Our milling customers keep asking for something better to hold their machine vises down on the table. I'd like us to make a T-slot clamping claw, sold as a ready set, four to a vise. Think 2,000 sets a year, middle of the market: not the cheapest, but no luxury. One person should be able to fit it with one hand and one ordinary key while the other hand steadies the vise. Four of them must hold the vise against 7 kN of sideways cutting force on oily metal (count on friction of 0.1), with each tightened by a 400 N pull on a 250 mm key.

The vises have a ledge along each side, 21 mm above the table, 8 mm deep and open above, with a 1 mm chamfer on its outer edge. The tables have 18 mm slots to DIN 650, 80 mm apart. The iron over the undercut is 16 to 24 mm thick, usually 18. The undercut is at least 30 mm wide and 12 high, and the slot's floor is at least 30 mm down. Slots run either along the vise or square to it. Where they run along it, the slot's middle can be anywhere from 14 to 29 mm from the vise's side. Please stay under 55 mm above the table, so that cutters pass, within 85 mm of the vise's side, and under 0.7 kg a set. If somebody tightens it before it's properly in place, it must not break the table.

It will live in coolant and chips. Wearing parts should be replaceable from any fastener dealer. We're a small milling shop working in lots of a few hundred, with no money for dies or patterns, and one operator minds several machines, so keep the handling down.

## Design

**What the vise needs from each claw**

Four claws must resist 7 kN at a friction of 0.1, so each has to press the vise down with 7,000 / (4 × 0.1) = 17.5 kN. The key gives 400 N × 0.25 m = 100 N m. An 18 mm slot takes a standard M16 T-nut, so the thread is settled. With an oiled thread and a torque factor of 0.16, the pull is 100 / (0.16 × 0.016) = 39 kN. The vise therefore has to receive at least 45% of the screw's pull, wherever the slot happens to lie.

**One lever, one fixed height**

The usual answer is a flat strap with a stepped block under its tail. It suits any height, but the block is loose and needs a second hand, and that hand is on the vise. The ledge is always 21 mm up, so I make the support part of the claw: a heel at the rear, a lip at the front and the screw between them. The price is that the claw fits this ledge height only.

For the screw I weigh a stud and nut against a socket cap screw. The claw's top is at 30 mm and a washer brings that to 33. A tall clamping nut of 1.5 diameters adds 24 and ends at 57 mm, over the limit before the stud shows. A cap screw's head is 16 high and ends at 49. It turns with one key, 14 mm across flats.

**How long the lever must be**

The lip projects 7 mm, which leaves 1 mm at the back of the 8 mm ledge. The shoulder behind it meets the vise's side and sets the overlap. A long hole, 17.5 wide with centres 17 apart, lets the claw slide 18.5 mm on the 16 mm shank. The screw can then stand 12.25 to 30.75 mm from the vise's side, which covers the 14 to 29 asked for. The hole is closed at both ends, so the claw stays on the screw.

The claw is 80 mm long, with a heel 14 long. From the middle of the lip to the middle of the heel is 69.5 mm. With the screw fully back, the lip gets 35.25 / 69.5 = 51% of the pull, or 19.8 kN. With the screw fully forward it gets 77%, or 30 kN. A claw 10 mm shorter with the same hole would drop to 42%, and four would hold only 6.6 kN.

The heel is 40 mm wide because the claw sometimes points along a slot. It then bridges the 18 mm gap and still stands on nearly 10 mm each side. When it points across the slots, its rear is at most 60.75 mm from the screw's axis, and the next slot begins at 71.

Between shoulder and heel the underside is raised 10.5 mm. If it were flat, the claw could bear on the table right under the screw and starve the lip. Filling that space would also add about 0.15 kg and break the mass limit.

**The section beside the hole**

The claw bends most with the screw near the middle of the span: 39,000 N × 34.25 × 35.25 / 69.5 is about 680 N m. What is left beside the hole is 22.5 mm wide and 19.5 thick, with chamfered edges, so the stress is about 485 MPa. Mild steel would yield. I take 42CrMo4, quenched and tempered to 38 HRC, with a yield strength near 1,000 MPa. The 9 mm lip is easier: 30 kN at 3.5 mm from its root gives about 200 MPa.

At mid-hole, the screw's head alone would touch the claw only on two thin slivers beside the long hole, at about 730 MPa. A hardened ISO 7090 washer, 30 across and 3 thick, brings that down to about 190.

**Keeping the screw off the slot's floor**

A stock nut is 20 mm high and would need a 60 mm screw. With the head seated, that ends 27 mm below the table, 3 above the shallowest floor. But if someone tightens with the lip off the ledge, the nose drops, the head follows it, and the screw could jack against the floor and burst the iron above the nut. Staking the nut's last thread wouldn't prevent it: the ring is only about 24 mm², and a full pull on the key puts 39,000 / 24 = 1,600 MPa on it.

So the nut's neck is 10 mm taller than a stock one's, and the screw is 50 mm long. Even if the claw's raised middle lies flat on the table, 19.5 mm of claw and 3 of washer stay under the head, and the tip gets no deeper than 50 - 22.5 = 27.5 mm. The 2.5 left above the floor is more than the 1 mm or so by which the parts may vary. The nut needs no stop, so on a vise the head always seats.

Seated, the screw ends 17 mm below the table. It enters the nut by 19 mm on the usual 18 mm of iron and by 13 on 24 mm. Less the chamfered tip and the nut's countersink, that last case leaves about 9.7 mm of full thread, shorter than I like. Taking half the thread's cylinder, 39,000 / (π × 14.7 × 9.7 × 0.5) is about 175 MPa, which a class 10 nut carries: an ordinary one, 14.8 mm high, has a proof load of about 165 kN.

The nut's neck is 17.6 wide in the 18 mm slot. Its 28 mm square foot bears on about 250 mm² of iron, at some 155 MPa. The neck stands 2 mm out of the slot on the usual iron and 4 on 16 mm, which leaves 6.5 or more under the claw's raised middle. In a slot square to the vise, its end then keeps the screw at least 14 mm from the vise's side.

**Making 2,000 claws without dies**

Forging or casting would save metal, but both need tooling we can't pay for. The claw is milled from 40 × 32 flat bar, and about half of the sawn blank becomes chips. The bar's sides stay as drawn, so two set-ups are enough: underside, rear end and long hole first, then top, nose and the 9 mm rear bevel. That asks for steps that run straight across. Sole and lip are cut in the same set-up, which keeps their 21 mm distance within 0.1.

The two inside corners have a 1 mm radius, against quench cracks, and the front one clears the ledge's chamfer. Outer edges get 1.2 mm chamfers along the sides and 0.5 mm across lip, shoulder and heel. After tumbling, the claws are hardened, tempered, descaled, blackened and oiled.

Everything else is bought: the nut, which a maker of T-nuts mills to our drawing, the ISO 4762 M16 × 50 screw in class 12.9, and the washer.

**Putting a set together**

Oil all four pieces. Stand the nut on its foot, lay the claw on it heel down, then the washer with its chamfer up, and run the screw in ten turns. The customer backs it off by four, to make room for the table's iron, and slides the whole set in from the slot's end.

**Check against the brief**

- Holding 7 kN: not surely met. With all four screws at their worst position, it's 7.9 kN if the heels bear at their middle, but only about 7.1 if they bear at their front edge. The friction and the torque factor are still to be tested. Should they fall short, the claw must grow by some 5 mm, for which reach and mass leave room.
- One hand and one key: met. The set stays together and needs no packing.
- Ledge and slots: met, with 18.5 mm of slide for the 15 mm needed, in both slot directions.
- Height under 55 mm: met, 49.
- Within 85 mm of the vise's side: met, 73.
- Under 0.7 kg: met, about 0.64.
- Safe for the table if tightened out of place: met by calculation against jacking, as the tip stays 2.5 mm above the shallowest floor however the claw lies on the table. One risk is still to be tested. On iron under about 20 mm, a tipped claw that is drawn right back lands on the nut's neck. On thicker iron its shoulder presses on the table about 3 mm from the slot's edge, which might chip. Where the claw points along the slot, the shoulder bridges the gap and presses on both edges themselves. The shoulder can press with 31 kN in all, on no more than its own narrow edge, so before release it needs a broad flat there, at the tipped claw's angle.
- Replaceable parts: met for screw and washer, which are plain dealer stock; missed for the nut, which has to be made specially. A stock nut mustn't stand in for it, as it would hold the screw by only 9 mm on the usual iron and by 3 on 24 mm. Would you accept ours as a spare that we keep in stock?
- Coolant and chips: only oil keeps rust off, so the set needs wiping and re-oiling. To be tested. Chips can pack the screw's open socket, which still has to be given a plug.
- No dies and little handling: met, with two milling set-ups from bar.
- Middle price: not costed. The special nut will add to it, so we need its maker's quote first.

Three trade-offs remain. The set is rated at 100 N m, and needs a label that says so, which isn't in the model yet: the screw alone would take far more, but by an estimate still to be tested the washer starts to dent not far above that, and the claw reaches yield at about twice it. If the washer dents at 100 N m, it has to be thicker, and the nut's neck taller to match. The label must also say that a new screw must be 50 mm long, as a longer one could reach the slot's floor, and rule out stock nuts. With the slot less than about 19 mm from the vise's side, the claw can't be pulled back clear of the ledge and has to be slid out along the slot, or unscrewed and lifted off. And the screw's head stands in the open, so tool paths must avoid it.

design.py (build123d, millimetres) builds the pieces and their assembly, and ends with product, the parts list, where each made piece names the folder of its shop programs. Its other words: bodies: what moves as one, the first standing still; joints: a tree, each at 0 in the pose drawn; after: joints that move first; holds_by: the pair that keeps a setting, or hand, or load; stops: copies that meet at the end of a range; order: each copy with the way it comes from, and how far; show: about six seconds of the product at work; stands: false if it is held, hung or bolted down; mounted: what a wall, door or bench holds; comes_out: pulls right out; part_of: the larger machine; yearly: how many are made in a year; spec: the ratings, loads, sizes and flows of such a product.

FILE: design.py
"""T-slot clamping claw for a machine vise: M16, for a table with 18 mm slots."""

from build123d import *


# Cap screw, ISO 4762 M16 x 50, class 12.9
THREAD_D = 16
PITCH = 2
SCREW_LENGTH = 50  # threaded to the head; even with the claw flat on the table, it clears the slot's floor by 2.5 or more
TIP_CHAMFER = PITCH
HEAD_D = 24
HEAD_HEIGHT = 16
HEAD_ROUND = 1.6
HEAD_CHAMFER = 0.4
SOCKET_FLATS = 14
SOCKET_DEPTH = 8.8
SOCKET_MOUTH_D = 16.4
SOCKET_MOUTH_ANGLE = 120
KNURL_D = 24.3
KNURL_GROOVES = 120
KNURL_DEPTH = 0.2
KNURL_R = 0.4
KNURL_START = 2
KNURL_LENGTH = 11

# Chamfered washer, ISO 7090 size 16
WASHER_BORE = 17
WASHER_D = 30
WASHER_THICK = 3
WASHER_CHAMFER = 0.9

# T-nut M16 x 18, class 10, like DIN 508 but with a neck 10 taller, for a DIN 650 table slot
TABLE_SLOT = 18
TABLE_LIP = 18  # usual thickness of the table over the nut's wings
TABLE_LIP_MAX = 24  # the screw enters the nut by 19 on the usual lip, and by 13 on this one
NECK_WIDTH = TABLE_SLOT - 0.4
NUT_SIDE = 28
NUT_HEIGHT = 30  # stands out of the slot by up to 4, under the claw's raised middle
FOOT_HEIGHT = 10
FOOT_CHAMFER = 2.5
WING_ROUND = 0.5
NUT_ROOT_R = 0.2  # within the neck's side play, so that the wings bear flat
COUNTERSINK_D = 16.4

# Claw, measured from its nose and its sole
LENGTH = 80
WIDTH = 40
HEIGHT = 30
LIP_LENGTH = 7
LIP_HEIGHT = 21  # the height of the vise's ledge
HEEL_LENGTH = 14
HEEL_HEIGHT = 10.5
BEVEL = 9
EDGE = 1.2
UNDER_EDGE = 0.5
ROOT_R = 1
HOLE_WIDTH = 17.5  # ISO 273 medium clearance for M16
HOLE_EDGE = 0.2
HOLE_FRONT = 20
HOLE_REAR = 37  # the lip always gets half of the screw's force or more

HEEL_FRONT = LENGTH - HEEL_LENGTH
ROOTS = [(LIP_LENGTH, LIP_HEIGHT), (HEEL_FRONT, HEEL_HEIGHT)]
CORNERS = [(0, LIP_HEIGHT), (LIP_LENGTH, HEEL_HEIGHT), (HEEL_FRONT, 0), (LENGTH, 0)]
PROFILE = [
    (0, HEIGHT), CORNERS[0], ROOTS[0], CORNERS[1], ROOTS[1], CORNERS[2], CORNERS[3],
    (LENGTH, HEIGHT - BEVEL), (LENGTH - BEVEL, HEIGHT),
]

REACH = 35  # from the screw's axis to the nose
SOLE_Z = NUT_HEIGHT - HEEL_HEIGHT
WASHER_Z = SOLE_Z + HEIGHT
TIP_Z = 10  # as assembled, with the screw run in by ten turns
HEAD_GAP = TIP_Z + SCREW_LENGTH - WASHER_Z - WASHER_THICK
HOLE_PLAY = (HOLE_WIDTH - THREAD_D) / 2
FORWARD = REACH - HOLE_REAR - HOLE_PLAY
BACK = REACH - HOLE_FRONT + HOLE_PLAY
DEGREES_PER_MM = 360 / PITCH

# On the machine: the sole stands on the table, and the wings bear under the slot's lips
LIFT = FOOT_HEIGHT + TABLE_LIP - SOLE_Z
LIFT_MAX = FOOT_HEIGHT + TABLE_LIP_MAX - SOLE_Z

# Clamped: the claw is a lever about the middle of its heel
TORQUE = 100  # N m
TORQUE_FACTOR = 0.16  # oiled thread
SCREW_FORCE = round(1000 * TORQUE / (TORQUE_FACTOR * THREAD_D), -2)
FULCRUM = LENGTH - HEEL_LENGTH / 2
LIP_FORCE = round(SCREW_FORCE * (FULCRUM - REACH) / (FULCRUM - LIP_LENGTH / 2), -2)


def make_claw():
    with BuildPart() as claw:
        with BuildSketch(Plane.YZ) as side:
            Polygon(*PROFILE, align=None)
            fillet([side.vertices().sort_by_distance((*root, 0))[0] for root in ROOTS], ROOT_R)
        extrude(amount=WIDTH / 2, both=True)

        # Chamfers round both sides, along the top of the nose, and across lip, shoulder and heel
        chamfer(claw.faces().filter_by(Axis.X).edges(), EDGE)
        with BuildSketch(Plane.YZ):
            with Locations((0, HEIGHT)):
                RegularPolygon(EDGE, 4)
            with Locations(*CORNERS):
                RegularPolygon(UNDER_EDGE, 4)
        extrude(amount=WIDTH / 2, both=True, mode=Mode.SUBTRACT)

        # Long hole for the screw
        with BuildSketch(Plane.XY.offset(HEIGHT)):
            with Locations((0, (HOLE_FRONT + HOLE_REAR) / 2)):
                SlotCenterToCenter(HOLE_REAR - HOLE_FRONT, HOLE_WIDTH, rotation=90)
        extrude(amount=-HEIGHT, mode=Mode.SUBTRACT)
        lower_rim, *_, upper_rim = claw.edges(Select.LAST).group_by(Axis.Z)
        chamfer(lower_rim + upper_rim, HOLE_EDGE)
    return claw.part


def make_t_nut():
    with BuildPart() as nut:
        with BuildSketch(Plane.YZ) as section:
            Rectangle(NUT_SIDE, FOOT_HEIGHT, align=(Align.CENTER, Align.MIN))
            Rectangle(NECK_WIDTH, NUT_HEIGHT, align=(Align.CENTER, Align.MIN))
            foot, wings, _ = section.vertices().group_by(Axis.Y)
            left, *roots, right = wings.sort_by(Axis.X)
            chamfer(foot, FOOT_CHAMFER)
            fillet([left, right], WING_ROUND)
            fillet(roots, NUT_ROOT_R)
        extrude(amount=NUT_SIDE / 2, both=True)

        # M16 x 2, right through, countersunk
        with Locations((0, 0, NUT_HEIGHT)):
            CounterSinkHole(THREAD_D / 2, COUNTERSINK_D / 2, counter_sink_angle=90)
    return nut.part


def make_washer():
    with BuildPart() as washer:
        with BuildSketch():
            Circle(WASHER_D / 2)
        extrude(amount=WASHER_THICK)
        chamfer(washer.edges().sort_by(Axis.Z)[-1], WASHER_CHAMFER)
        Hole(WASHER_BORE / 2)
    return washer.part


def make_screw():
    top = Plane.XY.offset(HEAD_HEIGHT)
    with BuildPart() as screw:
        with BuildSketch():
            Circle(HEAD_D / 2)
        extrude(amount=HEAD_HEIGHT)
        fillet(screw.edges().sort_by(Axis.Z)[-1], HEAD_ROUND)
        chamfer(screw.edges().sort_by(Axis.Z)[0], HEAD_CHAMFER)

        # Straight knurl, raised between two plain bands
        with BuildSketch(Plane.XY.offset(KNURL_START)):
            Circle(KNURL_D / 2)
        extrude(amount=KNURL_LENGTH)
        with BuildSketch(Plane.XY.offset(KNURL_START)):
            with PolarLocations(KNURL_D / 2 - KNURL_DEPTH + KNURL_R, KNURL_GROOVES):
                Circle(KNURL_R)
        extrude(amount=KNURL_LENGTH, mode=Mode.SUBTRACT)

        # Shank, threaded to the head, without run-out and fillet
        with BuildSketch():
            Circle(THREAD_D / 2)
        extrude(amount=-SCREW_LENGTH)
        chamfer(screw.edges().sort_by(Axis.Z)[0], TIP_CHAMFER)

        # Hexagon socket with a countersunk mouth
        with BuildSketch(top):
            RegularPolygon(SOCKET_FLATS / 2, 6, major_radius=False)
        extrude(amount=-SOCKET_DEPTH, mode=Mode.SUBTRACT)
        with Locations(top):
            CounterSinkHole(SOCKET_FLATS / 4, SOCKET_MOUTH_D / 2, SOCKET_DEPTH, SOCKET_MOUTH_ANGLE)
    return screw.part


if __name__ == "__main__":
    assembly = Compound(children=[
        Location((0, 0, 0)) * make_t_nut(),  # T-nut-1
        Location((0, -REACH, SOLE_Z)) * make_claw(),  # Claw-1
        Location((0, 0, WASHER_Z)) * make_washer(),  # Washer-1
        Location((0, 0, TIP_Z + SCREW_LENGTH)) * make_screw(),  # Screw-1
    ])

product = {
    "name": "T-slot clamping claw",
    "yearly": 2000,
    "pieces": {
        "Claw": {"folder": "claw", "material": "alloy steel 42CrMo4", "finish": "blackened steel"},
        "T-nut": {"bought": f"special T-slot nut M{THREAD_D}x{TABLE_SLOT}, {NUT_HEIGHT} high, class 10, to our drawing",
                  "material": "steel C45", "finish": "steel",
                  "threads": [{"male": False, "d": THREAD_D, "pitch": PITCH, "from": [0, 0, NUT_HEIGHT], "to": [0, 0, 0]}]},
        "Washer": {"bought": "ISO7090 M16 chamfered washer, 300 HV", "material": "steel C45", "finish": "blackened steel"},
        "Screw": {"bought": f"ISO4762 M{THREAD_D}x{SCREW_LENGTH}", "finish": "blackened steel"},
    },
    "bodies": {"nut": ["T-nut-1"], "screw": ["Screw-1"], "washer": ["Washer-1"], "claw": ["Claw-1"]},
    "joints": [
        {"name": "tighten", "type": "screw", "on": "nut", "moves": "screw", "at": [0, 0, NUT_HEIGHT], "axis": [0, 0, 1],
         "pitch": PITCH, "range": [-HEAD_GAP * DEGREES_PER_MM, (NUT_HEIGHT - TIP_Z) * DEGREES_PER_MM], "comes_out": True},
        {"name": "seat", "type": "turn-slide", "on": "nut", "moves": "washer", "at": [0, 0, WASHER_Z], "axis": [0, 0, 1],
         "range": [0, LIFT_MAX], "after": {"tighten": (LIFT_MAX - HEAD_GAP) * DEGREES_PER_MM}, "holds_by": "hand"},
        # The claw slides under the washer, and the shank guides it; it is held only while the screw is tight
        {"name": "reach", "type": "slide", "on": "washer", "moves": "claw", "at": [0, 0, WASHER_Z], "axis": [0, 1, 0],
         "range": [FORWARD, BACK], "holds_by": ["Washer-1", "Claw-1"]},
    ],
    "stops": [
        {"joint": "tighten", "at": -HEAD_GAP * DEGREES_PER_MM, "between": ["Screw-1", "Washer-1"]},
        {"joint": "seat.slide", "at": 0, "between": ["Claw-1", "T-nut-1"]},
        {"joint": "seat.slide", "at": LIFT_MAX, "between": ["Washer-1", "Screw-1"]},
        {"joint": "reach", "at": FORWARD, "between": ["Claw-1", "Screw-1"]},
        {"joint": "reach", "at": BACK, "between": ["Claw-1", "Screw-1"]},
    ],
    "order": [
        {"put": ["T-nut-1"]},
        {"put": ["Claw-1"], "from": [0, 0, 1], "travel": HEIGHT},
        {"put": ["Washer-1"], "from": [0, 0, 1], "travel": HEIGHT},
        {"put": ["Screw-1"], "from": [0, 0, 1], "travel": SCREW_LENGTH},
    ],
    "show": [
        {"move": {"tighten": 1080, "reach": BACK}, "seconds": 1.5},
        {"move": {"seat.slide": LIFT, "seat.turn": 45}, "seconds": 1},
        {"move": {"seat.turn": 0}, "seconds": 0.5},
        {"move": {"reach": 0}, "seconds": 1},
        {"move": {"tighten": (LIFT - HEAD_GAP) * DEGREES_PER_MM}, "seconds": 2},
    ],
    "stands": False,
    "mounted": ["T-nut-1"],  # it slides in the table's slot until clamped, and table and vise bear heel and lip
    "part_of": "machine vise on a T-slot table",
    "spec": {
        "size": [WIDTH, LENGTH, TIP_Z + SCREW_LENGTH + HEAD_HEIGHT],
        "grams": 640,
        "mates": [["T-nut-1", f"T-nut {TABLE_SLOT}"]],
        # With lip and heel borne by vise and table, the key's torque draws claw and nut together
        "work": [{"drive": "tighten", "by": "arm", "rated": 1000 * TORQUE, "out": "seat.slide", "newtons": SCREW_FORCE}],
        "loads": [
            {"joint": "tighten", "newton_metres": TORQUE},
            # Lip and heel always press at once and balance about the screw; listed apart
            {"on": "Claw-1", "newtons": LIP_FORCE, "way": [0, 0, 1], "at": [0, LIP_LENGTH / 2 - REACH, SOLE_Z + LIP_HEIGHT]},
            {"on": "Claw-1", "newtons": SCREW_FORCE - LIP_FORCE, "way": [0, 0, 1], "at": [0, FULCRUM - REACH, SOLE_Z]},
        ],
    },
}
